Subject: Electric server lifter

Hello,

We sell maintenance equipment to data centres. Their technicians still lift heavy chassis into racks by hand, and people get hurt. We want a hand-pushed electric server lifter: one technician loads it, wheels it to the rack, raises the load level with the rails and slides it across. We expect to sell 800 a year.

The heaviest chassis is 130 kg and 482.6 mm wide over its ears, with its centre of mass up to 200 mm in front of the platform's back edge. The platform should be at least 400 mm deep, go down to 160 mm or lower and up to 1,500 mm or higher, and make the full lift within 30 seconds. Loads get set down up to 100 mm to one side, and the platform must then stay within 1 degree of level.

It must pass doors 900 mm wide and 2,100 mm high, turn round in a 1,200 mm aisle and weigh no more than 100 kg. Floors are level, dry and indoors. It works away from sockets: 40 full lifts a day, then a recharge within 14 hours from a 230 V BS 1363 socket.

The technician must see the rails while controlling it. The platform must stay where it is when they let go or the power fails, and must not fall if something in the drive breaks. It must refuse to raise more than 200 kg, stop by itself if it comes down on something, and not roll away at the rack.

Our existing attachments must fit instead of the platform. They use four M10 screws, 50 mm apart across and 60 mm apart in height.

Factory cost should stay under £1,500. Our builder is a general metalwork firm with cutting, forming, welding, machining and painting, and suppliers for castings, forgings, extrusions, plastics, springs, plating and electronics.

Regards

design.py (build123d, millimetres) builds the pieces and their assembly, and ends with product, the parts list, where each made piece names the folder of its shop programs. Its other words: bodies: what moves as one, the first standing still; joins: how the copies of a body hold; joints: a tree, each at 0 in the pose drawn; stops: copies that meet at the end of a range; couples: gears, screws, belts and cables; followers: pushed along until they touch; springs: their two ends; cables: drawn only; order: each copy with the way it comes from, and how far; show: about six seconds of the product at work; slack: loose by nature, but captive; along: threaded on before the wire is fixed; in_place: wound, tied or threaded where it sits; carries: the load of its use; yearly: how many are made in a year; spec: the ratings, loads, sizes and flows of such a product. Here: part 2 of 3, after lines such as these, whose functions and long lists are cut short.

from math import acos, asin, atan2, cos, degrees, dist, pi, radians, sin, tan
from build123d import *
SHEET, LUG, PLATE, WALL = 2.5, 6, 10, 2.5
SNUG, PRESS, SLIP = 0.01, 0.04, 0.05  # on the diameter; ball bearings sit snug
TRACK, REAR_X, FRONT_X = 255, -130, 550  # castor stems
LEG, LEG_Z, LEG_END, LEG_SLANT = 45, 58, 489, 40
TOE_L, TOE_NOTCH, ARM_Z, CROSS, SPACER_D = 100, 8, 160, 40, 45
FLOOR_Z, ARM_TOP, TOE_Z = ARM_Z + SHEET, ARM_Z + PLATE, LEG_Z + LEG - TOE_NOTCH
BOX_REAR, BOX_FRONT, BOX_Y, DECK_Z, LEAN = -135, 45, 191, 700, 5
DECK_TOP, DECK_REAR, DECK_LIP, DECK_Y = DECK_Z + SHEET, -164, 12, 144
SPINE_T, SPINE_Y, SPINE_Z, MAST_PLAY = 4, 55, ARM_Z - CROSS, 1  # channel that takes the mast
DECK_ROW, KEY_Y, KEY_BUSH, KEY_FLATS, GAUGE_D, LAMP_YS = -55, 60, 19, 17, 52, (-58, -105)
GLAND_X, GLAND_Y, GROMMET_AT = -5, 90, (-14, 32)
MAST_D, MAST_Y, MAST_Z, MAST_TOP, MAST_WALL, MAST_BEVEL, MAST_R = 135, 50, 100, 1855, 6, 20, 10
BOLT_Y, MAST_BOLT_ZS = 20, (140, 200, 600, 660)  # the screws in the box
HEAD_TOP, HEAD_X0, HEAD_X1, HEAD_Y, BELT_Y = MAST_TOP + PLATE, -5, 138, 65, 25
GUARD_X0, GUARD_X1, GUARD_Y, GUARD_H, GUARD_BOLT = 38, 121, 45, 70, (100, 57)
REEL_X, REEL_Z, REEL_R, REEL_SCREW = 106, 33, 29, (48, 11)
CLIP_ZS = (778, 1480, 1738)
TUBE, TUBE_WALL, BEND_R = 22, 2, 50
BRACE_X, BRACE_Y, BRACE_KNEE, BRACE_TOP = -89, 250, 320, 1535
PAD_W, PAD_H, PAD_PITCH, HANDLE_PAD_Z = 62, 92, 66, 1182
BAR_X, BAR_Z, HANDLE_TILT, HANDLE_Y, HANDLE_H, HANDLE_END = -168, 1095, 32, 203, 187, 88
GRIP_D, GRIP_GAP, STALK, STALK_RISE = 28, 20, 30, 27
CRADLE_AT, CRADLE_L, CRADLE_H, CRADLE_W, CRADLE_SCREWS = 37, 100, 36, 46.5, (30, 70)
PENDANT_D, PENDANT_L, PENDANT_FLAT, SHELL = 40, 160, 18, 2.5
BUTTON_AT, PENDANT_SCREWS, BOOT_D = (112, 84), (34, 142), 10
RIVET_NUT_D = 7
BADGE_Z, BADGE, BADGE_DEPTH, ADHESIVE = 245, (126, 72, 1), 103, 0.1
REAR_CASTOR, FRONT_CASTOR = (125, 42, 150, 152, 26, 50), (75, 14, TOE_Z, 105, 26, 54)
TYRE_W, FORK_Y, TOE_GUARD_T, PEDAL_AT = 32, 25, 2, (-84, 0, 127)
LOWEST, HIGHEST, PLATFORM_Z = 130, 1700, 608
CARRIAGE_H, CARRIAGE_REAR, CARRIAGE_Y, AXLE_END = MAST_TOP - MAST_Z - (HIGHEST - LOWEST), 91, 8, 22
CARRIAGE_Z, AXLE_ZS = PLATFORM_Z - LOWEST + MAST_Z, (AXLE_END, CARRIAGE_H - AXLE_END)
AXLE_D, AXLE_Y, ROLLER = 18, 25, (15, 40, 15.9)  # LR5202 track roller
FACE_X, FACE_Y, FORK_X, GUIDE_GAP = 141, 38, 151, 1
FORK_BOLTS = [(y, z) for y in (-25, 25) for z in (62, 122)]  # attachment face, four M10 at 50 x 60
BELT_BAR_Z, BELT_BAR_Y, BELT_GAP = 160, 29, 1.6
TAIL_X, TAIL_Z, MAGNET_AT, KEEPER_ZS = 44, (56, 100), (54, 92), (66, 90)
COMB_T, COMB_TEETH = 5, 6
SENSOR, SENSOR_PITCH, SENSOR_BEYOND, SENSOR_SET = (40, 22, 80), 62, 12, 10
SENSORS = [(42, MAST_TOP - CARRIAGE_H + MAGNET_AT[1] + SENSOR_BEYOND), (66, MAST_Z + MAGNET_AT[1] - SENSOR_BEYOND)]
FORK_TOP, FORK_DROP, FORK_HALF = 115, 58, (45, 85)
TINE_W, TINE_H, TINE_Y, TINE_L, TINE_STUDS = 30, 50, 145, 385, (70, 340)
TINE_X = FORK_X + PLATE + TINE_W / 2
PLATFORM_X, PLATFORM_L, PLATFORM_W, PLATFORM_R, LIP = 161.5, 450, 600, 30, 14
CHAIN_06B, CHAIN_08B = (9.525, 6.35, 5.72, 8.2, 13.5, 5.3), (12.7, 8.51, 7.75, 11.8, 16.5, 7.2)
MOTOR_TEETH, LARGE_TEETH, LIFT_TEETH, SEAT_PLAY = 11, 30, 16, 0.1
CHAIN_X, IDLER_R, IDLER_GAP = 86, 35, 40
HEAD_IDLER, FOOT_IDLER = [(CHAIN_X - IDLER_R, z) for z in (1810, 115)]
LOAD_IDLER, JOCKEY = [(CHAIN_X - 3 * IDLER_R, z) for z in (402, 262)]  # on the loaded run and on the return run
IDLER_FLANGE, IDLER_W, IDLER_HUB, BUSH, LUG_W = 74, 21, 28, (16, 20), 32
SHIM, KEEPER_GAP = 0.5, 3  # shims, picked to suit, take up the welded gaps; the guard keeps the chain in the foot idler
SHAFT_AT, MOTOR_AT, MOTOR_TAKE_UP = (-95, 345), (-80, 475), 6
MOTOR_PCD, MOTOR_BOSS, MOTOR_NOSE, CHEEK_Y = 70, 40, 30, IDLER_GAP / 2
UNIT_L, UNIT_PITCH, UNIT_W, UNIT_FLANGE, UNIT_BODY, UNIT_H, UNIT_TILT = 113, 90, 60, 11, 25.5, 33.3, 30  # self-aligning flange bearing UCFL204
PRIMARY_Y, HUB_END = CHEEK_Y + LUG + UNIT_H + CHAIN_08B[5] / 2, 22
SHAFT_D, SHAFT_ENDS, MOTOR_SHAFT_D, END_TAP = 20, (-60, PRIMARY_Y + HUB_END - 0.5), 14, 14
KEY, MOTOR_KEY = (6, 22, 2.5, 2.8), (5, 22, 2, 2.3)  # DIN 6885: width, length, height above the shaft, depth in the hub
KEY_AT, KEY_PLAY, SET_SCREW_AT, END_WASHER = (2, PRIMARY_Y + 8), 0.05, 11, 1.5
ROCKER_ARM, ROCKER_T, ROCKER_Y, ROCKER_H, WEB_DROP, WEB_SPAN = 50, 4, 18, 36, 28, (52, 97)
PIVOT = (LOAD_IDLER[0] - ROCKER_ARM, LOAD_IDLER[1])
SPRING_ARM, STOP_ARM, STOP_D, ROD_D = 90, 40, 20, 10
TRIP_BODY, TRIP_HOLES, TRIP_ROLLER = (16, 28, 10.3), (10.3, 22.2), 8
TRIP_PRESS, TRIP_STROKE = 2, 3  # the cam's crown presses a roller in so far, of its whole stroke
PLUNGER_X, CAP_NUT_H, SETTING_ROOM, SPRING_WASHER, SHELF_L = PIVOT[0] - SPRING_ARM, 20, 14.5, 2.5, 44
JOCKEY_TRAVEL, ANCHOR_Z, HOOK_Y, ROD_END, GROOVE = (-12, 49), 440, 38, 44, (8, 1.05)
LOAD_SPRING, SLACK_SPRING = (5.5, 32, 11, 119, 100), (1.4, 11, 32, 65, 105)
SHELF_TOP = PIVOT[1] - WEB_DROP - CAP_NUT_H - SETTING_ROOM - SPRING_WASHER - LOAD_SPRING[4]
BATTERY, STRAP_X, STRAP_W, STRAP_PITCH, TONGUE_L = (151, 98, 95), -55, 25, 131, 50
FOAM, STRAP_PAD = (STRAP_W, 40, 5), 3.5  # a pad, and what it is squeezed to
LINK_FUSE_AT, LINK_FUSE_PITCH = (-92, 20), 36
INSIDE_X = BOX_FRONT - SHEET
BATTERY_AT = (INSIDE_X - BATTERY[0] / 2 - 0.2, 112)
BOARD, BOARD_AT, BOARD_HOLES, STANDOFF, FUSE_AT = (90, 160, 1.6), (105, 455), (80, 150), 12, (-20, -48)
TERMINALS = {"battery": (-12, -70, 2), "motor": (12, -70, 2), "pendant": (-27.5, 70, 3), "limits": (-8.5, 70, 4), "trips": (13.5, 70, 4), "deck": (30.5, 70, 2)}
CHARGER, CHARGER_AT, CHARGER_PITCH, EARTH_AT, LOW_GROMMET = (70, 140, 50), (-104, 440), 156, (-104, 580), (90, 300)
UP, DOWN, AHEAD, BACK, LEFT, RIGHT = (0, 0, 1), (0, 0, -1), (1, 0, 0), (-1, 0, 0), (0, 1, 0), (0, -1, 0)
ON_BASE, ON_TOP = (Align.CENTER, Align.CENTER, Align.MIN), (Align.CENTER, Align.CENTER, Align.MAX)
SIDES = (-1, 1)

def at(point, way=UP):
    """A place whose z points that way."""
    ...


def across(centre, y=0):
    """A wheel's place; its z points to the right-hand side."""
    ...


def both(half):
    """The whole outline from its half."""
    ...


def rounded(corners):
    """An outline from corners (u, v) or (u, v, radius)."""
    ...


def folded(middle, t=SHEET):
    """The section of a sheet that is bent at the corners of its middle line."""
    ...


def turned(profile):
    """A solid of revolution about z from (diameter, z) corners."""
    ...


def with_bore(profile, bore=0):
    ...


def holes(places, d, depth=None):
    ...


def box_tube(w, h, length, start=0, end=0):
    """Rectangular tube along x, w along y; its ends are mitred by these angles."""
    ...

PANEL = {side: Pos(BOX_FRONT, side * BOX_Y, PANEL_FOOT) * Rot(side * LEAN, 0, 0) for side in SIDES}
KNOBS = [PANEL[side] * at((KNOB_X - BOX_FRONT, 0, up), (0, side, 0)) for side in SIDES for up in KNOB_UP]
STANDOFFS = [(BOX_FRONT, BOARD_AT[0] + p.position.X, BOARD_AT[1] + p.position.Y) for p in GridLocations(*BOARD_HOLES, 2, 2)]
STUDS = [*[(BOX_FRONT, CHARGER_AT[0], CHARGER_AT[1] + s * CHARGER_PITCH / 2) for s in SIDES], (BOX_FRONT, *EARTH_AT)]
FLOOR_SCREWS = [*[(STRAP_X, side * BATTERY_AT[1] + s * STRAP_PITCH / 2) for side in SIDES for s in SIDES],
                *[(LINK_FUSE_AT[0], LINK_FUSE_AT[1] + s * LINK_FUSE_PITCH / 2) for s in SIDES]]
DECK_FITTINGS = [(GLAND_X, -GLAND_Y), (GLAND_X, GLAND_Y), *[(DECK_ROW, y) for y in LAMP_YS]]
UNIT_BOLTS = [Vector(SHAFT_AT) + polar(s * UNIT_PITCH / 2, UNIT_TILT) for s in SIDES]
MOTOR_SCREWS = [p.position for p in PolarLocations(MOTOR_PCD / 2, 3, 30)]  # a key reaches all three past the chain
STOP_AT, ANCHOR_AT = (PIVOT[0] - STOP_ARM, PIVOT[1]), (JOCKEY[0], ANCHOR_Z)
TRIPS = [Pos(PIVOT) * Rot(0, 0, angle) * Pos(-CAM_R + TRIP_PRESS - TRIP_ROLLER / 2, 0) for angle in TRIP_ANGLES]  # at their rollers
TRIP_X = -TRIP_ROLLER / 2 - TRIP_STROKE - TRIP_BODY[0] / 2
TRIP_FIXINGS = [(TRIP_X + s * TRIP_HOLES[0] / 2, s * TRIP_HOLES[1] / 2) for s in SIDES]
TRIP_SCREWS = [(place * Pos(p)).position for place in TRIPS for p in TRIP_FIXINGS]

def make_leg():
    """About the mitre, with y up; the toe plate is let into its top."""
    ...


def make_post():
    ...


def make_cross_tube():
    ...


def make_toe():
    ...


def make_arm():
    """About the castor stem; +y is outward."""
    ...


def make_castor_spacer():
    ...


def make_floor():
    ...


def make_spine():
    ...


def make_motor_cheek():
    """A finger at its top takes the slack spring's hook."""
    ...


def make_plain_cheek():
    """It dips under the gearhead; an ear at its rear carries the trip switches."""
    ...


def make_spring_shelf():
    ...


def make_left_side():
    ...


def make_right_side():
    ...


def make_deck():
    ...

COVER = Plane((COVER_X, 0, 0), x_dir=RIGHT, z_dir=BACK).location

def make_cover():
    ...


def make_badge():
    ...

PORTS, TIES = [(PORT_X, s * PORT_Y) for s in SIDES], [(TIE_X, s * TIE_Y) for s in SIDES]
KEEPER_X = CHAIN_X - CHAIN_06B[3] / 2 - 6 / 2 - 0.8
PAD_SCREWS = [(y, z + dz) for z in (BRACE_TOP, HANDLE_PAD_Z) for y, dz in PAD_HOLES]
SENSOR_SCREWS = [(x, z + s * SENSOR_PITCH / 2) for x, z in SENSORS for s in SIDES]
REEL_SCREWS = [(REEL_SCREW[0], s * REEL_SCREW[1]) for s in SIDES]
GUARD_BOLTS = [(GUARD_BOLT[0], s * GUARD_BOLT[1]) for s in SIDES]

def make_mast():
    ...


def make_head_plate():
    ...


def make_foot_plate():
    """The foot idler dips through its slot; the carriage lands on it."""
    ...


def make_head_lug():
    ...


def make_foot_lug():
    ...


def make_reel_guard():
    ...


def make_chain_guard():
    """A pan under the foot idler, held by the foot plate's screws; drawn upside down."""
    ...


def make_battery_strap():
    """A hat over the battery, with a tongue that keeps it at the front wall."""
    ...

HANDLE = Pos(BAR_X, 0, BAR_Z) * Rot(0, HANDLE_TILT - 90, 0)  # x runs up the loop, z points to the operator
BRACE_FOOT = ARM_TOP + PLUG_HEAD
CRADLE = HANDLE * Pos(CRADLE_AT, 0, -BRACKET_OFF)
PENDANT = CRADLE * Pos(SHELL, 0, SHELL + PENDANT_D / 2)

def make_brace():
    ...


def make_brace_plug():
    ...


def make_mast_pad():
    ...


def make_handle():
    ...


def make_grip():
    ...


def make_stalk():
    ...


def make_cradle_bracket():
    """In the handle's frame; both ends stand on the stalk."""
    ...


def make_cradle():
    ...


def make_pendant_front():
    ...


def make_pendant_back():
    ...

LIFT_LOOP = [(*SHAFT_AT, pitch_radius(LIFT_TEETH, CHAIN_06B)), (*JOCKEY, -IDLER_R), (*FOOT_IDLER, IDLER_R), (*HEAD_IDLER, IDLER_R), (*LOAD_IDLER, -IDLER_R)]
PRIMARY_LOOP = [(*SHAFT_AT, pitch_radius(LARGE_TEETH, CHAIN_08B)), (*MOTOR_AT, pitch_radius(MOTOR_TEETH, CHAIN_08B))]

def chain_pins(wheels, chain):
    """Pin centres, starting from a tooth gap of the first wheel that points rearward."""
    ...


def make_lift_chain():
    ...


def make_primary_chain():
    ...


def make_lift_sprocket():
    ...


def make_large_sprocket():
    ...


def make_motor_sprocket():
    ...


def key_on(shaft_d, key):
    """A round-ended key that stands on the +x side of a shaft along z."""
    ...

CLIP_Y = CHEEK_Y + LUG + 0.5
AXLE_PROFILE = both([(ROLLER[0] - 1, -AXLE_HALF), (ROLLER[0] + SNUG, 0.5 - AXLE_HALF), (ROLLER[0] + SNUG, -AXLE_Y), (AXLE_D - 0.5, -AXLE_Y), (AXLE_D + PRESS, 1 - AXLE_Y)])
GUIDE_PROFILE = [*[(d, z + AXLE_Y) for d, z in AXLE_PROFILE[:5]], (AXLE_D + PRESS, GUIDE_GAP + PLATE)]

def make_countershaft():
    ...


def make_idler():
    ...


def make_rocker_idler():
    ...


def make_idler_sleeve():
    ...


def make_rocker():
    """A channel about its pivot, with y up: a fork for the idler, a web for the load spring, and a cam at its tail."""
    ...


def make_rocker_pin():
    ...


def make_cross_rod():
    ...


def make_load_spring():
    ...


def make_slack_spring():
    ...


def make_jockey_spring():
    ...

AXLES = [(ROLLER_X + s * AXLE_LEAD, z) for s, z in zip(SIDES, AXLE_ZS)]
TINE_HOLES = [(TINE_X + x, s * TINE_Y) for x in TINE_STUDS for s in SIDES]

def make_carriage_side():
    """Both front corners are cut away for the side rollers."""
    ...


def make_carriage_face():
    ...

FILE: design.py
def make_chain_comb():
    """Its teeth stand between the chain's rollers, and two screws keep the chain on them."""
    pitch, seat = CHAIN_06B[0], CHAIN_06B[1] / 2 + SEAT_PLAY
    with BuildPart() as comb:
        with BuildSketch():
            with Locations((-seat, 0)):
                Rectangle(FACE_X - CHAIN_X + seat, COMB_TEETH * pitch - 2 * seat, align=(Align.MIN, Align.CENTER))
            with GridLocations(0, pitch, 1, COMB_TEETH - 1):
                with Locations((-seat, 0)):
                    SlotCenterToCenter(2 * seat, 2 * seat, mode=Mode.SUBTRACT)
        extrude(amount=COMB_T)
    return comb.part

def make_belt_bar():
    """It stands off on two washers; the safety belt's sewn loop goes round it."""
    with BuildPart() as bar:
        with BuildSketch():
            RectangleRounded(2 * FACE_Y, 20, 4)
        extrude(amount=LUG)
        holes([(s * BELT_BAR_Y, 0) for s in SIDES], 6.6)
    return bar.part


def make_axle():
    return with_bore(AXLE_PROFILE)


def make_guide_pin():
    return with_bore(GUIDE_PROFILE)


def make_fork_plate():
    """About the platform's top, with y up."""
    top, foot = FORK_HALF
    with BuildPart() as plate:
        with BuildSketch():
            add(rounded([(-foot, -FORK_DROP, 5), (foot, -FORK_DROP, 5), (top, FORK_TOP, 8), (-top, FORK_TOP, 8)]))
        extrude(amount=PLATE)
        holes([(y, z + CARRIAGE_Z - PLATFORM_Z) for y, z in FORK_BOLTS], 11)
    return plate.part


def make_fork_beam():
    return box_tube(TINE_W, TINE_H, 2 * TINE_Y, 45, -45)


def tine(side):
    tube = box_tube(TINE_W, TINE_H, TINE_L, -45 * side)
    with BuildPart() as part:
        add(tube)
        holes([(x, 0) for x in TINE_STUDS], 7)
        holes([at((x, 0, -TINE_H / 2), DOWN) for x in TINE_STUDS], 18, WALL)  # room for a socket
    return part.part


def make_left_tine():
    return tine(1)


def make_right_tine():
    return tine(-1)


def make_platform():
    """About the middle of its top; a lip is folded down along each edge."""
    x, y, bend = PLATFORM_L / 2, PLATFORM_W / 2, 2 * SHEET
    gap, rear = PLATFORM_R + 10, TINE_Y + TINE_W
    lips = [(Pos(0, s * y) * Rot(0, 0, s * 90), x - gap) for s in SIDES] + [(Pos(x, 0), y - gap)]
    lips += [(Pos(-x, s * (y - gap + rear) / 2) * Rot(0, 0, 180), (y - gap - rear) / 2) for s in SIDES]
    section = folded([(-bend - SHEET, -SHEET / 2), (-SHEET / 2, -SHEET / 2), (-SHEET / 2, -LIP)])
    with BuildPart() as platform:
        with BuildSketch():
            RectangleRounded(PLATFORM_L, PLATFORM_W, PLATFORM_R)
            for place, half in lips:  # bend reliefs
                with Locations(place):
                    Rectangle(2 * (bend + SHEET), 2 * (half + SHEET), mode=Mode.SUBTRACT)
        extrude(amount=-SHEET)
        for place, half in lips:
            with BuildSketch(Plane(place * Rot(90, 0, 0))):
                add(section)
            extrude(amount=half, both=True)
        holes([(hx - PLATFORM_X - x, hy) for hx, hy in TINE_HOLES], 6)
    return platform.part


# ---------------------------------------------------------------- castors: about the stem, on the floor, trailing toward -x
def toe_guard(castor):
    """Half of the loop round a wheel, about the axle."""
    d, _, _, length, low, high = castor
    x, y = (length - TOE_GUARD_T) / 2, FORK_Y + TOE_GUARD_T / 2
    with BuildPart() as guard:
        with BuildSketch(Plane.XY.offset(low - d / 2)):
            add(folded([(-x, 0), (-x, y), (x, y), (x, 0)], TOE_GUARD_T))
        extrude(amount=high - low)
        if d / 2 > high:  # an ear reaches up to the axle
            with BuildSketch(Plane.XZ.offset(-FORK_Y)):
                add(rounded([(-24, high - d / 2), (24, high - d / 2), (0, 22, 12)]))
            extrude(amount=-TOE_GUARD_T)
        holes([at((0, 0, 0), LEFT)], 8.4)
    return guard.part


def make_rear_toe_guard():
    return toe_guard(REAR_CASTOR)


def make_front_toe_guard():
    return toe_guard(FRONT_CASTOR)


def castor_stem(castor, race, thread, length):
    top = castor[2]
    return with_bore([(race, top - 6), (race, top - 2), (race - 6, top), (thread, top), (thread, top + length)])


def castor_fork(castor, race, cheek_outline):
    d, trail, top, *_ = castor
    with BuildPart() as fork:
        with BuildSketch(Plane.XZ):
            add(rounded(cheek_outline))
        extrude(amount=FORK_Y, both=True)
        with Locations((0, 0, top - 6)):
            Cylinder(race / 2, 10, align=ON_TOP)
        with Locations((0, 0, d + 4)):
            Box(2 * d, 2 * FORK_Y - 6, d, align=ON_TOP, mode=Mode.SUBTRACT)
        with Locations(across((-trail, d / 2))):
            Cylinder(6, 2 * FORK_Y)
            Hole(8.2 / 2)
    return fork.part


def make_rear_fork():
    return castor_fork(REAR_CASTOR, 66, [(28, 137), (-88, 135, 4), (-88, 116, 4), (-58, 113, 12), (-60, 48, 12), (-26, 48, 14), (18, 108, 20)])


def make_front_fork():
    return castor_fork(FRONT_CASTOR, 50, [(23, 88), (-25, 88), (-27, 26, 10), (2, 26, 10)])


def make_brake_pedal():
    with BuildPart() as pedal:
        with BuildSketch(Plane.XZ):
            add(rounded([(4, 2, 2), (-10, 7, 6), (-32, 1, 1), (-32, -3, 1), (4, -4, 2)]))
        extrude(amount=FORK_Y - 3, both=True)
    return pedal.part


def tyre(d):
    return turned([(0.7 * d, -TYRE_W / 2), (d, -TYRE_W / 2, 8), (d, TYRE_W / 2, 8), (0.7 * d, TYRE_W / 2)])


def wheel_centre(d):
    half = TYRE_W / 2
    return with_bore(both([(24, 3.3 - FORK_Y), (24, -half), (0.52 * d, -half), (0.56 * d, 4 - half), (0.62 * d, 4 - half), (0.64 * d, -half), (0.7 * d, -half)]), 12.2)


# ---------------------------------------------------------------- bought parts
HEX_AF = {3: 5.5, 4: 7, 5: 8, 6: 10, 8: 13, 10: 16, 12: 18, 16: 24}


def hexagon(af, height):
    with BuildSketch() as outline:
        RegularPolygon(af / 2, 6, major_radius=False)
    extrude(outline.sketch, height, UP)


def socket_screw(d, length):
    with BuildPart() as screw:
        Cylinder({5: 8.5, 6: 10, 8: 13, 10: 16}[d] / 2, d, align=ON_BASE)
        Cylinder(d / 2, length, align=ON_TOP)
        with BuildSketch(Plane.XY.offset(d)):
            RegularPolygon(0.4 * d, 6, major_radius=False)
        extrude(amount=-0.55 * d, mode=Mode.SUBTRACT)
    return screw.part


def hex_bolt(d, length):
    with BuildPart() as bolt:
        hexagon(HEX_AF[d], 0.65 * d)
        Cylinder(d / 2, length, align=ON_TOP)
    return bolt.part


def countersunk_screw(d, length):
    return with_bore([(d, -length), (d, -0.62 * d), (2.24 * d, 0)])


def pan_screw(d, length):
    return with_bore([(d, -length), (d, 0), (1.88 * d, 0), (1.88 * d, 0.5 * d), (1.2 * d, 0.8 * d)])


def nut(d, height, dome=False, af=None):
    with BuildPart() as part:
        hexagon(af or HEX_AF[d], height)
        if dome:
            add(turned([(0, height), (d + 5, height), (d + 5, 2 * d, d / 2 + 2), (0, 2 * d)]))
        Hole(d / 2, 1.2 * d if dome else None)
    return part.part


def lock_nut(d, height, overall):
    with BuildPart() as part:
        hexagon(HEX_AF[d], height)
        Cylinder(0.45 * HEX_AF[d], overall, align=ON_BASE)
        Hole(d / 2)
    return part.part


def ring(bore, outside, z0, z1):
    return with_bore([(outside, z0), (outside, z1)], bore)


def make_tube_cap():
    """Its three thin ribs fold back in the tube."""
    bore = TUBE - 2 * TUBE_WALL
    ribs = [corner for z in (-11, -8, -5) for corner in ((bore - 3, z), (bore + 0.6, z), (bore + 0.6, z + 0.7), (bore - 3, z + 0.7))]
    return turned([(bore - 5, 0), (bore - 5, -11), *ribs[1:], (bore - 3, 0), (TUBE, 0), (TUBE - 2, 1.5), (0, 1.5), (0, 0)])


def make_knob_screw():
    return with_bore([(5, -12), (5, 0), (11, 0), (11, 2), (17, 3), (17, 10, 3), (8, 11)])


def make_gearmotor():
    """About its output, on the mounting face; the gearhead lies toward -z and the motor stands along y."""
    with BuildPart() as motor:
        Cylinder(48, 62, align=ON_TOP)
        Cylinder(MOTOR_BOSS / 2, MOTOR_NOSE, align=ON_BASE)
        with Locations(at((-30, -35, -40), LEFT)):
            add(with_bore([(36, 0), (36, 80), (76, 86), (76, 200), (66, 206)]))
        with Locations([(-30 + s * 12, 171, -40) for s in SIDES]):  # terminals
            Box(6.3, 16, 0.8)
        holes(MOTOR_SCREWS, 6, 16)
        holes([(0, 0, MOTOR_NOSE)], MOTOR_SHAFT_D + 3, MOTOR_NOSE)
    return motor.part


def make_gearmotor_shaft():
    """A shoulder, a key and a tapped end hold the sprocket."""
    teeth_z = PRIMARY_Y - CHEEK_Y
    shoulder, end = teeth_z - CHAIN_08B[5] / 2, SHAFT_ENDS[1] - CHEEK_Y
    bar, key = with_bore([(MOTOR_SHAFT_D + 3, 0), (MOTOR_SHAFT_D + 3, shoulder), (MOTOR_SHAFT_D, shoulder), (MOTOR_SHAFT_D, end)]), key_on(MOTOR_SHAFT_D, MOTOR_KEY)
    with BuildPart() as shaft:
        add(bar)
        with Locations((0, 0, KEY_AT[1] - CHEEK_Y)):
            add(key)
        holes([(0, 0, end)], 6, END_TAP)
    return shaft.part


def make_flange_bearing():
    lobe = (UNIT_L - UNIT_PITCH) / 2
    with BuildPart() as housing:
        with BuildSketch():
            add(rounded(both([(UNIT_PITCH / 2, lobe), (8, UNIT_W / 2 - 1.1), (-8, UNIT_W / 2 - 1.1), (-UNIT_PITCH / 2, lobe)])))
            with GridLocations(UNIT_PITCH, 0, 2, 1):
                Circle(lobe)
        extrude(amount=UNIT_FLANGE)
        Cylinder(UNIT_W / 2, UNIT_BODY, align=ON_BASE)
        Hole(30.2 / 2)
        with GridLocations(UNIT_PITCH, 0, 2, 1):
            Hole(12 / 2)
    return housing.part


def make_bearing_insert():
    blank = ring(SHAFT_D, 29.6, UNIT_H - 31, UNIT_H)
    with BuildPart() as insert:
        add(blank)
        holes([at((SHAFT_D, 0, UNIT_H - 4.5), AHEAD)], 6, SHAFT_D)
    return insert.part


def make_trip_switch():
    """About its roller, which is pressed toward -x."""
    with BuildPart() as switch:
        with Locations((TRIP_X, 0)):
            Box(*TRIP_BODY)
        holes(TRIP_FIXINGS, 3.1)
        holes([at((0, 0, 0), AHEAD)], 4, -TRIP_X)
    return switch.part


def make_trip_roller():
    with BuildPart() as plunger:
        Cylinder(TRIP_ROLLER / 2, 5)
        with Locations(at((0, 0, 0), BACK)):
            Cylinder(4 / 2, -TRIP_X - 2 * TRIP_STROKE, align=ON_BASE)
    return plunger.part

def make_belt_reel():
    with BuildPart() as reel:
        with BuildSketch(Plane.XZ):
            add(rounded([(GUARD_X0 + 2, 0), (REEL_X + 18, 0), (REEL_X + 18, 58, 14), (REEL_X - 34, 58, 14), (REEL_X - 44, 3), (GUARD_X0 + 2, 3)]))
        extrude(amount=36, both=True)
        with Locations((REEL_X, 0, 3)):
            Box(200, 2 * BELT_Y, 70, align=ON_BASE, mode=Mode.SUBTRACT)
        with Locations(across((REEL_X, REEL_Z))):
            Cylinder(REEL_R, 45)
            Cylinder(10, 2 * BELT_Y)
        holes(REEL_SCREWS, 6.6)
    return reel.part


def make_limit_switch():
    with BuildPart() as switch:
        Box(SENSOR[0], SENSOR[2], 12, align=ON_BASE)
        Box(SENSOR[0], SENSOR[0], SENSOR[1], align=ON_BASE)
        with BuildSketch():
            with GridLocations(0, SENSOR_PITCH, 1, 2):
                SlotCenterToCenter(SENSOR_SET, 4.5, rotation=90)
        extrude(amount=SENSOR[1], mode=Mode.SUBTRACT)
    return switch.part


def make_cable_clip():
    with BuildPart() as clip:
        Box(14, 14, 12, align=ON_BASE)
        holes([at((0, 0, 6), LEFT)], 5)
    return clip.part


BATTERY_TAB = (BATTERY[0] / 2 - 14, 30, BATTERY[2] + 6)  # at the front, where the strap never passes


def make_battery():
    with BuildPart() as battery:
        Box(*BATTERY, align=ON_BASE)
        with Locations([(BATTERY_TAB[0], s * BATTERY_TAB[1], BATTERY[2]) for s in SIDES]):
            Box(6.3, 0.8, 6, align=ON_BASE)
    return battery.part


def make_battery_fuse():
    with BuildPart() as holder:
        Box(16, LINK_FUSE_PITCH + 12, SHEET, align=ON_BASE)
        Box(16, 24, 26, align=ON_BASE)
        holes([(0, s * LINK_FUSE_PITCH / 2) for s in SIDES], 5.5)
    return holder.part


def make_charger():
    with BuildPart() as charger:
        Box(*CHARGER, align=ON_BASE)
        Box(CHARGER[0], CHARGER_PITCH + 16, 2, align=ON_BASE)
        holes([(0, s * CHARGER_PITCH / 2) for s in SIDES], 4.5)
    return charger.part


def make_control_board():
    with BuildPart() as board:
        Box(*BOARD, align=ON_BASE)
        with GridLocations(*BOARD_HOLES, 2, 2):
            Hole(3.2 / 2)
        holes([(FUSE_AT[0] - 6.4, FUSE_AT[1] + 1.25)], 2.4)  # peg of the ATO fuse holder
    return board.part


def make_gland():
    with BuildPart() as gland:
        hexagon(19, 3.5)
        add(with_bore([(16, -14), (16, 5.5), (21.2, 5.5), (21.2, 19), (15, 25)]))
        Hole(3.5)
    return gland.part


def make_mains_plug():
    """BS 1363: pins 22.2 apart, the earth pin longer."""
    with BuildPart() as plug:
        with BuildSketch():
            add(rounded([(-25, -22, 8), (25, -22, 8), (25, 8, 12), (12, 27, 8), (-12, 27, 8), (-25, 8, 12)]))
        extrude(amount=-22)
        with Locations([(s * 11.1, -8) for s in SIDES]):
            Box(6.35, 4, 17.7, align=ON_BASE)
        with Locations((0, 14.2)):
            Box(4, 8, 22.7, align=ON_BASE)
    return plug.part


def make_key_switch():
    with BuildPart() as switch:
        with BuildSketch(Plane.XY.offset(-SHEET)):
            Circle(KEY_BUSH / 2)
            Rectangle(KEY_BUSH, KEY_FLATS, mode=Mode.INTERSECT)
        extrude(amount=SHEET + 4)
        add(ring(0, 28, -30, -SHEET))
    return switch.part


def make_key():
    with BuildPart() as key:
        Box(6, 2, 4, align=ON_BASE)
        with Locations((0, 0, 8)):
            Cylinder(7, 2, rotation=(90, 0, 0))
    return key.part


# ---------------------------------------------------------------- places
CASTORS = [(Pos(REAR_X, -TRACK), REAR_CASTOR), (Pos(REAR_X, TRACK) * Rot(0, 0, -25), REAR_CASTOR), *[(Pos(FRONT_X, s * TRACK), FRONT_CASTOR) for s in SIDES]]
HUBS = [place * Pos(-castor[1], 0, castor[0] / 2) for place, castor in CASTORS]
PEDAL_DOWN = (50, 0)
IDLERS, BOLTED = (HEAD_IDLER, FOOT_IDLER, JOCKEY), (HEAD_IDLER, FOOT_IDLER, PIVOT)
SHAFT, MOTOR = across(SHAFT_AT) * Rot(0, 0, 180), across(MOTOR_AT, -CHEEK_Y)
top_pin = max(chain_pins(PRIMARY_LOOP, CHAIN_08B), key=lambda p: p.Y) - Vector(MOTOR_AT)
MOTOR_TURN = Rot(0, 0, degrees(atan2(top_pin.Y, top_pin.X)) + 3 * 360 / MOTOR_TEETH)
MOTOR_WHEEL, LARGE_WHEEL = across(MOTOR_AT, -PRIMARY_Y) * MOTOR_TURN, SHAFT * Pos(0, 0, PRIMARY_Y)
COMB_Z = min(chain_pins(LIFT_LOOP, CHAIN_06B), key=lambda p: dist((p.X, p.Y), (CHAIN_X, CARRIAGE_Z + sum(TAIL_Z) / 2))).Y
ROLLERS = [*[at((x, s * AXLE_Y, CARRIAGE_Z + z), (0, s, 0)) for x, z in AXLES for s in SIDES],
           *[at((FACE_X - GUIDE_GAP, 0, CARRIAGE_Z + z), BACK) for z in AXLE_ZS]]  # the last two run in the mast's slot
UNITS = [at((SHAFT_AT[0], s * (CHEEK_Y + LUG), SHAFT_AT[1]), (0, s, 0)) for s in SIDES]
UNIT_SEATS = [at((p.X, s * (CHEEK_Y + LUG + UNIT_FLANGE), p.Y), (0, s, 0)) for s in SIDES for p in UNIT_BOLTS]
INSERTS = [place * Rot(0, 0, 180) for place in UNITS]
TRIP_PLACES = [across((0, 0), CHEEK_Y - TRIP_BODY[2] / 2) * place for place in TRIPS]
SHELF = Pos(PLUNGER_X, 0, SHELF_TOP)
SPRING_SEAT, PLUNGER_TOP = SHELF * Pos(0, 0, LOAD_SPRING[4]), Pos(PLUNGER_X, 0, PIVOT[1] - WEB_DROP - CAP_NUT_H)
SLACK_HOOK = Pos(PLUNGER_X, -CHEEK_Y, PIVOT[1] + ROCKER_H / 2)
JOCKEY_HOOKS = [Pos(JOCKEY[0], s * HOOK_Y, JOCKEY[1] + ROD_D / 2) for s in SIDES]
BUTTONS = [PENDANT * Pos(x, 0, PENDANT_FLAT) for x in BUTTON_AT]
BOARD_PLACE = Plane((BOX_FRONT - STANDOFF, *BOARD_AT), x_dir=RIGHT, z_dir=BACK).location
CLIPS = [Plane((MAST_BEVEL / 2, MAST_Y - MAST_BEVEL / 2, z), x_dir=(-1, -1, 0), z_dir=(-1, 1, 0)).location for z in CLIP_ZS]
PADS = [Pos(STRAP_X, 0), *[at((STRAP_X, s * BATTERY[1] / 2, -TONGUE_L / 2), (0, s, 0)) for s in SIDES], at((BATTERY_AT[0] - BATTERY[0] / 2, 0, -TONGUE_L / 2), BACK)]
KEY_PLACE = Pos(DECK_ROW, KEY_Y, DECK_TOP)
MAINS_PLUG = Pos(-72, -STALK / 2 - 24, 1168) * Rot(90, 0, 180)
TINE_Z = PLATFORM_Z - SHEET - TINE_H / 2

if __name__ == "__main__":
    leg, post, cross_tube, toe, arm, spacer = make_leg(), make_post(), make_cross_tube(), make_toe(), make_arm(), make_castor_spacer()
    head_lug, foot_lug, pad, plug, grip, strap = make_head_lug(), make_foot_lug(), make_mast_pad(), make_brace_plug(), make_grip(), make_battery_strap()
    idler, sleeve, rod, axle, guide_pin, carriage_side = make_idler(), make_idler_sleeve(), make_cross_rod(), make_axle(), make_guide_pin(), make_carriage_side()
    rear_fork, front_fork, rear_guard, front_guard = make_rear_fork(), make_front_fork(), make_rear_toe_guard(), make_front_toe_guard()
    m6x16, m8x14, m10x20, m6_nut = socket_screw(6, 16), socket_screw(8, 14), socket_screw(10, 20), nut(6, 5.2)
    panel_nut, set_screw = nut(16, 8), ring(0, 6, -6, 0)
    button, button_cap = with_bore([(10, -20), (10, 0), (17, 0), (16, 1.5)]) - ring(0, 6, -4, 2), with_bore([(6, -1), (6, 3.5), (14, 3.5), (13, 6)])
    lamp = with_bore([(16, -30), (16, 0), (24, 0), (24, 3), (20, 7)])
    assembly = Compound(children=[
        *[Pos(LEG / 2, s * TRACK, LEG_Z + LEG / 2) * Rot(90, 0, 0) * leg for s in SIDES],  # Leg
        *[Pos(LEG / 2, s * TRACK, LEG_Z + LEG / 2) * Rot(90, 0, 90) * post for s in SIDES],  # Post
        *[Pos(LEG / 2, s * SPINE_Y, ARM_Z - CROSS / 2) * Rot(0, 0, s * 90) * cross_tube for s in SIDES],  # Cross tube
        *[Pos(FRONT_X, s * TRACK, TOE_Z) * toe for s in SIDES],  # Toe
        *[at((REAR_X, s * TRACK, ARM_Z if s > 0 else ARM_TOP), (0, 0, s)) * arm for s in SIDES],  # Arm
        *[Pos(REAR_X, s * TRACK, ARM_Z - PLATE) * spacer for s in SIDES],  # Castor spacer
        Pos(0, 0, ARM_Z) * make_floor(),  # Floor-1
        Pos(0, 0, SPINE_Z) * make_spine(),  # Spine-1
        across((0, 0), -CHEEK_Y) * make_motor_cheek(),  # Motor cheek-1
        across((0, 0), CHEEK_Y + LUG) * make_plain_cheek(),  # Plain cheek-1
        SHELF * make_spring_shelf(),  # Spring shelf-1
        PANEL[1] * make_left_side(),  # Left side-1
        PANEL[-1] * make_right_side(),  # Right side-1
        Pos(0, 0, DECK_Z) * make_deck(),  # Deck-1
        COVER * make_cover(),  # Cover-1
        COVER * Pos(0, BADGE_Z, BADGE_DEPTH + ADHESIVE) * make_badge(),  # Badge-1
        *[place * make_knob_screw() for place in KNOBS],  # Knob screw
        *[place * Pos(0, 0, -SHEET) * with_bore([(RIVET_NUT_D, -9), (RIVET_NUT_D, -1), (10, -1), (10, 0)], 5) for place in KNOBS],  # Rivet nut
        *[place * castor_stem(castor, 60, 12, 32) for place, castor in CASTORS[:2]],  # Rear castor stem
        *[place * castor_stem(castor, 46, 10, PLATE) for place, castor in CASTORS[2:]],  # Front castor stem
        *[place * rear_fork for place, _ in CASTORS[:2]],  # Rear castor fork
        *[place * front_fork for place, _ in CASTORS[2:]],  # Front castor fork
        *[hub * Rot(90, 0, 0) * wheel_centre(REAR_CASTOR[0]) for hub in HUBS[:2]],  # Rear wheel
        *[hub * Rot(90, 0, 0) * wheel_centre(FRONT_CASTOR[0]) for hub in HUBS[2:]],  # Front wheel
        *[hub * Rot(90, 0, 0) * tyre(REAR_CASTOR[0]) for hub in HUBS[:2]],  # Rear tyre
        *[hub * Rot(90, 0, 0) * tyre(FRONT_CASTOR[0]) for hub in HUBS[2:]],  # Front tyre
        *[place * Pos(PEDAL_AT) * Rot(0, -down, 0) * make_brake_pedal() for (place, _), down in zip(CASTORS, PEDAL_DOWN)],  # Brake pedal
        *[hub * Rot(0, 0, turn) * rear_guard for hub in HUBS[:2] for turn in (0, 180)],  # Rear toe guard
        *[hub * Rot(0, 0, turn) * front_guard for hub in HUBS[2:] for turn in (0, 180)],  # Front toe guard
        *[hub * at((0, -FORK_Y - TOE_GUARD_T, 0), RIGHT) * hex_bolt(8, 65) for hub in HUBS],  # Wheel bolt
        *[hub * at((0, FORK_Y + TOE_GUARD_T, 0), LEFT) * lock_nut(8, 6.8, 9.2) for hub in HUBS],  # Wheel nut
        *[Pos(REAR_X, s * TRACK, ARM_TOP) * nut(12, 9.6, dome=True) for s in SIDES],  # Dome nut
        Pos(0, 0, MAST_Z) * make_mast(),  # Mast-1
        *[at((-SPINE_T, s * BOLT_Y, z), BACK) * m8x14 for s in SIDES for z in MAST_BOLT_ZS],  # Mast screw
        Pos(0, 0, MAST_TOP) * make_head_plate(),  # Head plate-1
        *[across(HEAD_IDLER, y) * head_lug for y in (-CHEEK_Y, CHEEK_Y + LUG)],  # Head lug
        *[Pos(*p, HEAD_TOP) * countersunk_screw(10, 30) for p in PORTS],  # Head screw
        *[Pos(*p, HEAD_TOP) * countersunk_screw(8, 30) for p in TIES],  # Head tie screw
        Pos(0, 0, MAST_Z - PLATE) * make_foot_plate(),  # Foot plate-1
        *[across(FOOT_IDLER, y) * Rot(0, 0, 180) * foot_lug for y in (-CHEEK_Y, CHEEK_Y + LUG)],  # Foot lug
        at((FOOT_IDLER[0], 0, MAST_Z - PLATE), DOWN) * make_chain_guard(),  # Chain guard-1
        *[at((*p, MAST_Z - PLATE - SHEET), DOWN) * socket_screw(10, 30) for p in PORTS],  # Foot screw
        *[at((*p, MAST_Z - PLATE - SHEET), DOWN) * socket_screw(8, 30) for p in TIES],  # Foot tie screw
        Pos(0, 0, HEAD_TOP) * make_belt_reel(),  # Belt reel-1
        *[Pos(*p, HEAD_TOP + 3) * socket_screw(6, 12) for p in REEL_SCREWS],  # Reel screw
        Pos((GUARD_X0 + GUARD_X1) / 2, 0, HEAD_TOP) * make_reel_guard(),  # Reel guard-1
        *[Pos(*p, HEAD_TOP + SHEET) * socket_screw(6, 20) for p in GUARD_BOLTS],  # Guard screw
        *[at((*p, MAST_TOP), DOWN) * m6_nut for p in GUARD_BOLTS],  # Guard nut
        *[at((x, MAST_Y, z), LEFT) * make_limit_switch() for x, z in SENSORS],  # Limit switch
        *[at((x, MAST_Y + 12, z), LEFT) * pan_screw(4, 16) for x, z in SENSOR_SCREWS],  # Switch screw
        *[place * make_cable_clip() for place in CLIPS],  # Cable clip
        *[across(centre) * idler for centre in IDLERS],  # Idler
        *[across(centre) * ring(BUSH[0], BUSH[1] + PRESS, -15, 15) for centre in IDLERS],  # Idler bush
        *[across(centre) * sleeve for centre in BOLTED],  # Idler sleeve
        across(JOCKEY, -SHIM / 2) * sleeve,  # Idler sleeve-4
        *[across(centre) * ring(10.1, 16, CHEEK_Y - SHIM, CHEEK_Y) for centre in BOLTED],  # Idler shim
        *[across(centre, -CHEEK_Y - LUG) * socket_screw(10, 65) for centre in BOLTED],  # Idler bolt
        *[at((x, CHEEK_Y + LUG, z), LEFT) * lock_nut(10, 8.4, 11.4) for x, z in BOLTED],  # Idler nut
        *[across(centre) * rod for centre in (JOCKEY, STOP_AT)],  # Cross rod
        *[at((x, s * CLIP_Y, z), (0, s, 0)) * ring(GROOVE[0], 16, 0, 1) for x, z in (JOCKEY, STOP_AT) for s in SIDES],  # Rod clip
        *[place * make_jockey_spring() for place in JOCKEY_HOOKS],  # Jockey spring
        *[at((JOCKEY[0], s * (CHEEK_Y + 25), ANCHOR_Z), (0, s, 0)) * socket_screw(6, 25) for s in SIDES],  # Anchor screw
        *[at((JOCKEY[0], s * (CHEEK_Y + LUG), ANCHOR_Z), (0, s, 0)) * m6_nut for s in SIDES],  # Anchor nut
        across(PIVOT) * make_rocker(),  # Rocker-1
        *[at((PIVOT[0], s * ROCKER_Y, PIVOT[1]), (0, s, 0)) * with_bore([(BUSH[1] + PRESS, -ROCKER_T), (BUSH[1] + PRESS, 0), (24, 0), (24, 1.5)], BUSH[0]) for s in SIDES],  # Pivot bush
        across(LOAD_IDLER) * make_rocker_pin(),  # Rocker pin-1
        across(LOAD_IDLER) * make_rocker_idler(),  # Rocker idler-1
        across(LOAD_IDLER) * ring(BUSH[0], BUSH[1] + PRESS, -12.5, 12.5),  # Rocker idler bush-1
        SLACK_HOOK * make_slack_spring(),  # Slack spring-1
        SHELF * make_load_spring(),  # Load spring-1
        PLUNGER_TOP * Pos(0, 0, 10) * ring(0, 10, -150, 0),  # Plunger rod-1
        PLUNGER_TOP * nut(10, 8, dome=True),  # Plunger cap-1
        SPRING_SEAT * ring(10.5, 30, 0, SPRING_WASHER),  # Spring washer-1
        SPRING_SEAT * Pos(0, 0, SPRING_WASHER) * lock_nut(10, 8.4, 11.4),  # Setting nut-1
        SHELF * at((0, 0, -LUG), DOWN) * lock_nut(10, 8.4, 11.4),  # Plunger nut-1
        *[place * make_trip_switch() for place in TRIP_PLACES],  # Trip switch
        *[place * make_trip_roller() for place in TRIP_PLACES],  # Trip roller
        *[across((p.X, p.Y), CHEEK_Y - TRIP_BODY[2]) * pan_screw(3, 16) for p in TRIP_SCREWS],  # Trip screw

        SHAFT * make_countershaft(),  # Countershaft-1
        *[SHAFT * Pos(0, 0, z) * key_on(SHAFT_D, KEY) for z in KEY_AT],  # Shaft key
        SHAFT * make_lift_sprocket(),  # Lift sprocket-1
        LARGE_WHEEL * make_large_sprocket(),  # Large sprocket-1
        MOTOR_WHEEL * make_motor_sprocket(),  # Motor sprocket-1
        *[wheel * at((SHAFT_D / 2 + KEY[2] + 6, 0, SET_SCREW_AT), AHEAD) * set_screw for wheel in (SHAFT, LARGE_WHEEL)],  # Set screw
        MOTOR_WHEEL * at((MOTOR_SHAFT_D / 2 + MOTOR_KEY[2] + 6, 0, SET_SCREW_AT), AHEAD) * set_screw,  # Set screw-3
        *[place * at((SHAFT_D / 2 - SLIP / 2 + 6, 0, UNIT_H - 4.5), AHEAD) * set_screw for place in INSERTS],  # Set screw
        *[wheel * Pos(0, 0, HUB_END) * ring(6.4, 25, 0, END_WASHER) for wheel in (LARGE_WHEEL, MOTOR_WHEEL)],  # End washer
        *[wheel * Pos(0, 0, HUB_END + END_WASHER) * socket_screw(6, 12) for wheel in (LARGE_WHEEL, MOTOR_WHEEL)],  # End screw
        *[place * make_bearing_insert() for place in INSERTS],  # Bearing insert
        *[place * Rot(0, 0, -s * UNIT_TILT) * make_flange_bearing() for s, place in zip(SIDES, UNITS)],  # Flange bearing
        *[place * ring(10.5, 20, 0, 2) for place in UNIT_SEATS],  # Flange washer
        *[place * Pos(0, 0, 2) * socket_screw(10, 30) for place in UNIT_SEATS],  # Flange screw
        *[at((p.X, s * CHEEK_Y, p.Y), (0, -s, 0)) * nut(10, 8.4) for s in SIDES for p in UNIT_BOLTS],  # Flange nut
        MOTOR * make_gearmotor(),  # Gearmotor-1
        MOTOR * MOTOR_TURN * make_gearmotor_shaft(),  # Gearmotor shaft-1
        *[MOTOR * Pos(p.X, p.Y, LUG) * ring(6.4, 12, 0, 1.6) for p in MOTOR_SCREWS],  # Motor washer
        *[MOTOR * Pos(p.X, p.Y, LUG + 1.6) * socket_screw(6, 20) for p in MOTOR_SCREWS],  # Motor screw
        across((0, 0), -PRIMARY_Y) * make_primary_chain(),  # Primary chain-1
        across((0, 0)) * make_lift_chain(),  # Lift chain-1
        *[across((0, CARRIAGE_Z), y) * carriage_side for y in (-CARRIAGE_Y, CARRIAGE_Y + PLATE)],  # Carriage side
        at((FACE_X, 0, CARRIAGE_Z), AHEAD) * make_carriage_face(),  # Carriage face-1
        across((CHAIN_X, COMB_Z), COMB_T / 2) * make_chain_comb(),  # Chain comb-1
        *[at((KEEPER_X, 35 / 2, CARRIAGE_Z + z), LEFT) * ring(0, 6, -35, 0) for z in KEEPER_ZS],  # Keeper screw
        at((MAGNET_AT[0], CARRIAGE_Y + PLATE, CARRIAGE_Z + MAGNET_AT[1]), LEFT) * with_bore([(6, -8), (6, 0), (16, 0), (16, 24)]),  # Switch magnet-1
        *[across((x, CARRIAGE_Z + z)) * axle for x, z in AXLES],  # Axle
        *[place * ring(ROLLER[0], 21.4, 0, ROLLER[2]) for place in ROLLERS],  # Track roller inner
        *[place * ring(22, ROLLER[1], 0, ROLLER[2]) for place in ROLLERS],  # Track roller outer
        *[place * Rot(180, 0, 0) * guide_pin for place in ROLLERS[4:]],  # Guide pin
        *[at((FORK_X, s * BELT_BAR_Y, CARRIAGE_Z + BELT_BAR_Z), AHEAD) * ring(6.4, 12, 0, BELT_GAP) for s in SIDES],  # Bar washer
        at((FORK_X + BELT_GAP, 0, CARRIAGE_Z + BELT_BAR_Z), AHEAD) * make_belt_bar(),  # Belt bar-1
        *[at((FORK_X + BELT_GAP + LUG, s * BELT_BAR_Y, CARRIAGE_Z + BELT_BAR_Z), AHEAD) * m6x16 for s in SIDES],  # Bar screw
        at((FORK_X, 0, PLATFORM_Z), AHEAD) * make_fork_plate(),  # Fork plate-1
        Pos(TINE_X, TINE_Y, TINE_Z) * Rot(0, 0, -90) * make_fork_beam(),  # Fork beam-1
        Pos(TINE_X, TINE_Y, TINE_Z) * make_left_tine(),  # Left tine-1
        Pos(TINE_X, -TINE_Y, TINE_Z) * make_right_tine(),  # Right tine-1
        *[at((FORK_X + PLATE, y, CARRIAGE_Z + z), AHEAD) * m10x20 for y, z in FORK_BOLTS],  # Fork screw
        Pos(PLATFORM_X + PLATFORM_L / 2, 0, PLATFORM_Z) * make_platform(),  # Platform-1
        *[at((*p, PLATFORM_Z), DOWN) * ring(0, 6, 0, 12) for p in TINE_HOLES],  # Platform stud
        *[at((*p, PLATFORM_Z - SHEET - WALL), DOWN) * m6_nut for p in TINE_HOLES],  # Platform nut
        Pos(BRACE_X, 0, BRACE_FOOT) * make_brace(),  # Brace-1
        *[at((BRACE_X, s * BRACE_Y, BRACE_FOOT), DOWN) * plug for s in SIDES],  # Brace plug
        *[at((BRACE_X, s * BRACE_Y, ARM_Z), DOWN) * hex_bolt(10, 35) for s in SIDES],  # Brace bolt
        *[at((0, 0, z), BACK) * pad for z in (BRACE_TOP, HANDLE_PAD_Z)],  # Mast pad
        *[at((-LUG, y, z), BACK) * m6x16 for y, z in PAD_SCREWS],  # Pad screw
        HANDLE * make_handle(),  # Handle-1
        *[HANDLE * Rot(turn, 0, 0) * grip for turn in (0, 180)],  # Grip
        *[HANDLE * at((HANDLE_H, s * HANDLE_END, 0), (0, -s, 0)) * make_tube_cap() for s in SIDES],  # Tube cap
        Pos(BAR_X, 0, BAR_Z) * Rot(90, 0, STALK_RISE) * make_stalk(),  # Stalk-1
        HANDLE * make_cradle_bracket(),  # Cradle bracket-1
        CRADLE * make_cradle(),  # Cradle-1
        *[CRADLE * Pos(x, 0, SHELL) * countersunk_screw(3, 10) for x in CRADLE_SCREWS],  # Cradle screw
        *[CRADLE * at((x, 0, -SHEET), DOWN) * lock_nut(3, 2.4, 4) for x in CRADLE_SCREWS],  # Cradle nut
        PENDANT * make_pendant_front(),  # Pendant front-1
        PENDANT * Rot(180, 0, 0) * make_pendant_back(),  # Pendant back-1
        *[PENDANT * Pos(x, 0, SHELL) * pan_screw(2.9, 13) for x in PENDANT_SCREWS],  # Pendant screw
        PENDANT * at((0, 0, 0), BACK) * with_bore([(14, -5.5), (14, -3.5), (BOOT_D, -3.5), (BOOT_D, 0), (14, 0), (9, 12)], 5),  # Cord boot-1
        BUTTONS[0] * button,  # Up switch-1
        BUTTONS[1] * button,  # Down switch-1
        BUTTONS[0] * button_cap,  # Up button-1
        BUTTONS[1] * button_cap,  # Down button-1
        *[place * at((0, 0, -SHELL), DOWN) * nut(10, 2, af=13) for place in BUTTONS],  # Button nut
        *[Pos(BATTERY_AT[0], s * BATTERY_AT[1], FLOOR_Z) * make_battery() for s in SIDES],  # Battery
        *[Pos(STRAP_X, s * BATTERY_AT[1], FLOOR_Z) * strap for s in SIDES],  # Battery strap
        *[Pos(0, s * BATTERY_AT[1], FLOOR_Z + BATTERY[2]) * place * Pos(0, 0, STRAP_PAD) * Box(*FOAM, align=ON_TOP) for s in SIDES for place in PADS],  # Battery pad
        Pos(*LINK_FUSE_AT, FLOOR_Z) * make_battery_fuse(),  # Battery fuse-1
        *[Pos(*p, FLOOR_Z + SHEET) * with_bore([(6.4, -0.9), (6.4, 0), (8.7, 0), (8.7, 2)], 5) for p in FLOOR_SCREWS[:4]],  # Strap nut
        *[at((*p, ARM_Z), DOWN) * socket_screw(5, 12) for p in FLOOR_SCREWS[:4]],  # Floor screw
        *[Pos(*p, FLOOR_Z + SHEET) * socket_screw(5, 12) for p in FLOOR_SCREWS[4:]],  # Floor screw
        *[at((*p, ARM_Z), DOWN) * lock_nut(5, 4.7, 6.2) for p in FLOOR_SCREWS[4:]],  # Floor nut
        BOARD_PLACE * make_control_board(),  # Control board-1
        *[at(p, BACK) * ring(3, 4.2, 0, STANDOFF) for p in STANDOFFS],  # Standoff
        *[at(p, BACK) * Pos(0, 0, STANDOFF + BOARD[2]) * pan_screw(3, 8) for p in STANDOFFS],  # Board screw
        at((INSIDE_X, *CHARGER_AT), BACK) * make_charger(),  # Charger-1
        *[at(p, BACK) * ring(0, 4, 0, 12) for p in STUDS[:2]],  # Charger stud
        at(STUDS[2], BACK) * ring(0, 4, 0, 12),  # Earth stud-1
        *[at(p, BACK) * Pos(0, 0, SHEET + 2) * nut(4, 3.2) for p in STUDS[:2]],  # Charger nut
        at(STUDS[2], BACK) * Pos(0, 0, SHEET) * ring(4.3, 8, 0, 0.5),  # Earth washer-1
        at(STUDS[2], BACK) * Pos(0, 0, SHEET) * ring(4.3, 9, 0.5, 1.3),  # Earth tag-1
        at(STUDS[2], BACK) * Pos(0, 0, SHEET + 1.3) * nut(4, 3.2),  # Earth nut-1
        *[Pos(*p, DECK_TOP) * make_gland() for p in DECK_FITTINGS[:2]],  # Gland
        KEY_PLACE * make_key_switch(),  # Key switch-1
        KEY_PLACE * with_bore([(24, 0), (22, 4)], KEY_BUSH),  # Key nut-1
        KEY_PLACE * Pos(0, 0, 4) * make_key(),  # Switch key-1
        Pos(*DECK_FITTINGS[2], DECK_TOP) * lamp,  # Charge lamp-1
        Pos(*DECK_FITTINGS[3], DECK_TOP) * lamp,  # Power lamp-1
        *[at((*p, DECK_Z), DOWN) * panel_nut for p in DECK_FITTINGS],  # Panel nut
        Pos(DECK_ROW, 0, DECK_TOP) * with_bore([(GAUGE_D, -30), (GAUGE_D, 0), (GAUGE_D + 7, 0), (GAUGE_D + 4, 3)]),  # Battery gauge-1
        Pos(DECK_ROW, 0, DECK_Z) * ring(GAUGE_D, GAUGE_D + 10, -8, 0),  # Gauge nut-1
        *[place * with_bore([(11, -SHEET - 2), (13, -SHEET), (10, -SHEET), (10, 0), (14, 0), (14, 2)], 5)
          for place in (Pos(*GROMMET_AT, DECK_TOP), at((BOX_FRONT, *LOW_GROMMET), AHEAD))],  # Grommet
        MAINS_PLUG * make_mains_plug(),  # Mains plug-1
    ])


# ---------------------------------------------------------------- product
RED, BLACK, ZINC, BLUE = "#b3201f paint", "#232426 paint", "zinc steel", "#2a62d0 plastic"
STEEL, S355 = "mild steel S235", "structural steel S355"
LIFT_RATIO, PRIMARY_RATIO = LIFT_TEETH * CHAIN_06B[0] / 360, MOTOR_TEETH / LARGE_TEETH  # mm a degree; degrees a degree
STROKE, RATED_N = (LOWEST - PLATFORM_Z, HIGHEST - PLATFORM_Z), 1470
MOTOR_RANGE = [mm / LIFT_RATIO / PRIMARY_RATIO for mm in STROKE]
SWITCHED = [(mm - s * 10) / LIFT_RATIO / PRIMARY_RATIO for mm, s in zip(STROKE, SIDES)]  # where it has coasted to rest
ROCKER_SWING = degrees(2 * asin((STOP_D - ROD_D) / 4 / STOP_ARM))


def copies(name, *numbers):
    return [f"{name}-{n}" for n in numbers or (1,)]


def every(name, count):
    return copies(name, *range(1, count + 1))


def made(material, finish, *names):
    return {name: {"folder": name.lower().replace(" ", "_"), "material": material, "finish": finish} for name in names}


def unit(name, material, finish, grams=None, male=None, female=None, **more):
    """A bought part; a thread is (d, pitch, from z, to z)."""
    threads = [{"male": t is male, "d": t[0], "pitch": t[1], "from": [0, 0, t[2]], "to": [0, 0, t[3]]} for t in (male, female) if t]
    return {"bought": name, "material": material, "finish": finish, **({"grams": grams} if grams else {}), **({"threads": threads} if threads else {}), **more}


def spot(place, point=(0, 0, 0)):
    return list((place * Pos(point)).position)


def facing(place, way=UP):
    return list(Vector(spot(place, way)) - place.position)


def hinge(name, on, place, way=UP, **more):
    return {"name": name, "type": "hinge", "on": on, "moves": name, "at": spot(place), "axis": facing(place, way), **more}


def slide(name, on, place, axis, span, **more):
    return {"name": name, "type": "slide", "on": on, "moves": name, "at": spot(place), "axis": axis, "range": span, **more}


def put(names, way=None, travel=40):
    return {"put": names, **({"from": list(way), "travel": travel} if way else {})}


def group(name, way, travel, *steps):
    return [{"group": name, "steps": list(steps)}, put(["@" + name], way, travel)]


def from_rear(names, *moves):
    """These moves, and then out through the back of the box."""
    return {"put": names, "path": [*[list(move) for move in moves], [-220, 0, 0]]}


def idler_steps(n, sleeve):
    return [put([f"Idler-{n}"]), put([f"Idler bush-{n}"], RIGHT), put([f"Idler sleeve-{sleeve}"], RIGHT, 50)]


def cable(d, colour, leaves, points, arrives, first="frame", last="frame"):
    p = [Vector(point) for point in points]
    ways = [leaves, *[(c - a).normalized() for a, c in zip(p, p[2:])], arrives]
    bodies = [first, *["frame"] * (len(p) - 2), last]
    return {"d": d, "finish": colour + " rubber", "through": [[b, list(point), list(way)] for b, point, way in zip(bodies, p, ways)]}


def coil(start, end, radius, turns):
    line = Vector(end) - Vector(start)
    return [spot(Plane(start, z_dir=line).location, (radius * cos(k * pi / 2), radius * sin(k * pi / 2), line.length * k / (4 * turns))) for k in range(4 * turns + 1)]


def to_board(d, colour, leaves, points, name, pin, first="frame"):
    """It ends in the mouth of a screw terminal, which faces the board's nearer edge."""
    u, v, count = TERMINALS[name]
    out = 1 if v > 0 else -1
    mouth = [spot(BOARD_PLACE, (u + (pin - (count + 1) / 2) * 5.08, v + out * off, BOARD[2] + up)) for off, up in ((24, 9), (5.5, 4))]
    return cable(d, colour, leaves, [*points, *mouth], (0, 0, -out), first)


def tab(side, s):
    return BATTERY_AT[0] + BATTERY_TAB[0], side * BATTERY_AT[1] + s * BATTERY_TAB[1], FLOOR_Z + BATTERY_TAB[2]


def on_fuse(s):
    return LINK_FUSE_AT[0], LINK_FUSE_AT[1] + 8 * s, FLOOR_Z + 26


def under_deck(y, s):
    return DECK_ROW + 4 * s, y, DECK_TOP - 30


def on_charger(dy, s):
    return INSIDE_X - 30, CHARGER_AT[0] + dy, CHARGER_AT[1] + s * CHARGER[1] / 2


def through_gland(y):
    return [(GLAND_X, y, DECK_TOP + z) for z in (40, 25, -14, -30)]


POLES = ((-1, "red"), (1, "black"))
MAINS_CORD = [spot(MAINS_PLUG, (0, -22, -11)), (-58, -12, 1198), (-50, 14, 1178), (-46, 20, 1145), (-38, -15, 1112),
              *coil((-33, -46, 1062), (-14, -88, 775), 8, 20), *through_gland(-GLAND_Y)]
PENDANT_CORD = [spot(PENDANT, (6, 0, 0)), spot(PENDANT, (-12, 0, 0)), (-163, 17, 1117), (-146, 24, 1095),
                *coil((-135, 22, 1028), (-16, 88, 770), 5, 40), *through_gland(GLAND_Y), (5, 120, 595)]

TOP_LEAD = [(SENSORS[0][0] - SENSOR[0] / 2, MAST_Y + 12, SENSORS[0][1]), *[spot(c, (0, s * 8, 6)) for c in CLIPS[::-1] for s in (1, -1)],
            (*GROMMET_AT, DECK_TOP + 8), (*GROMMET_AT, DECK_Z - 10), (-15, 100, 600)]
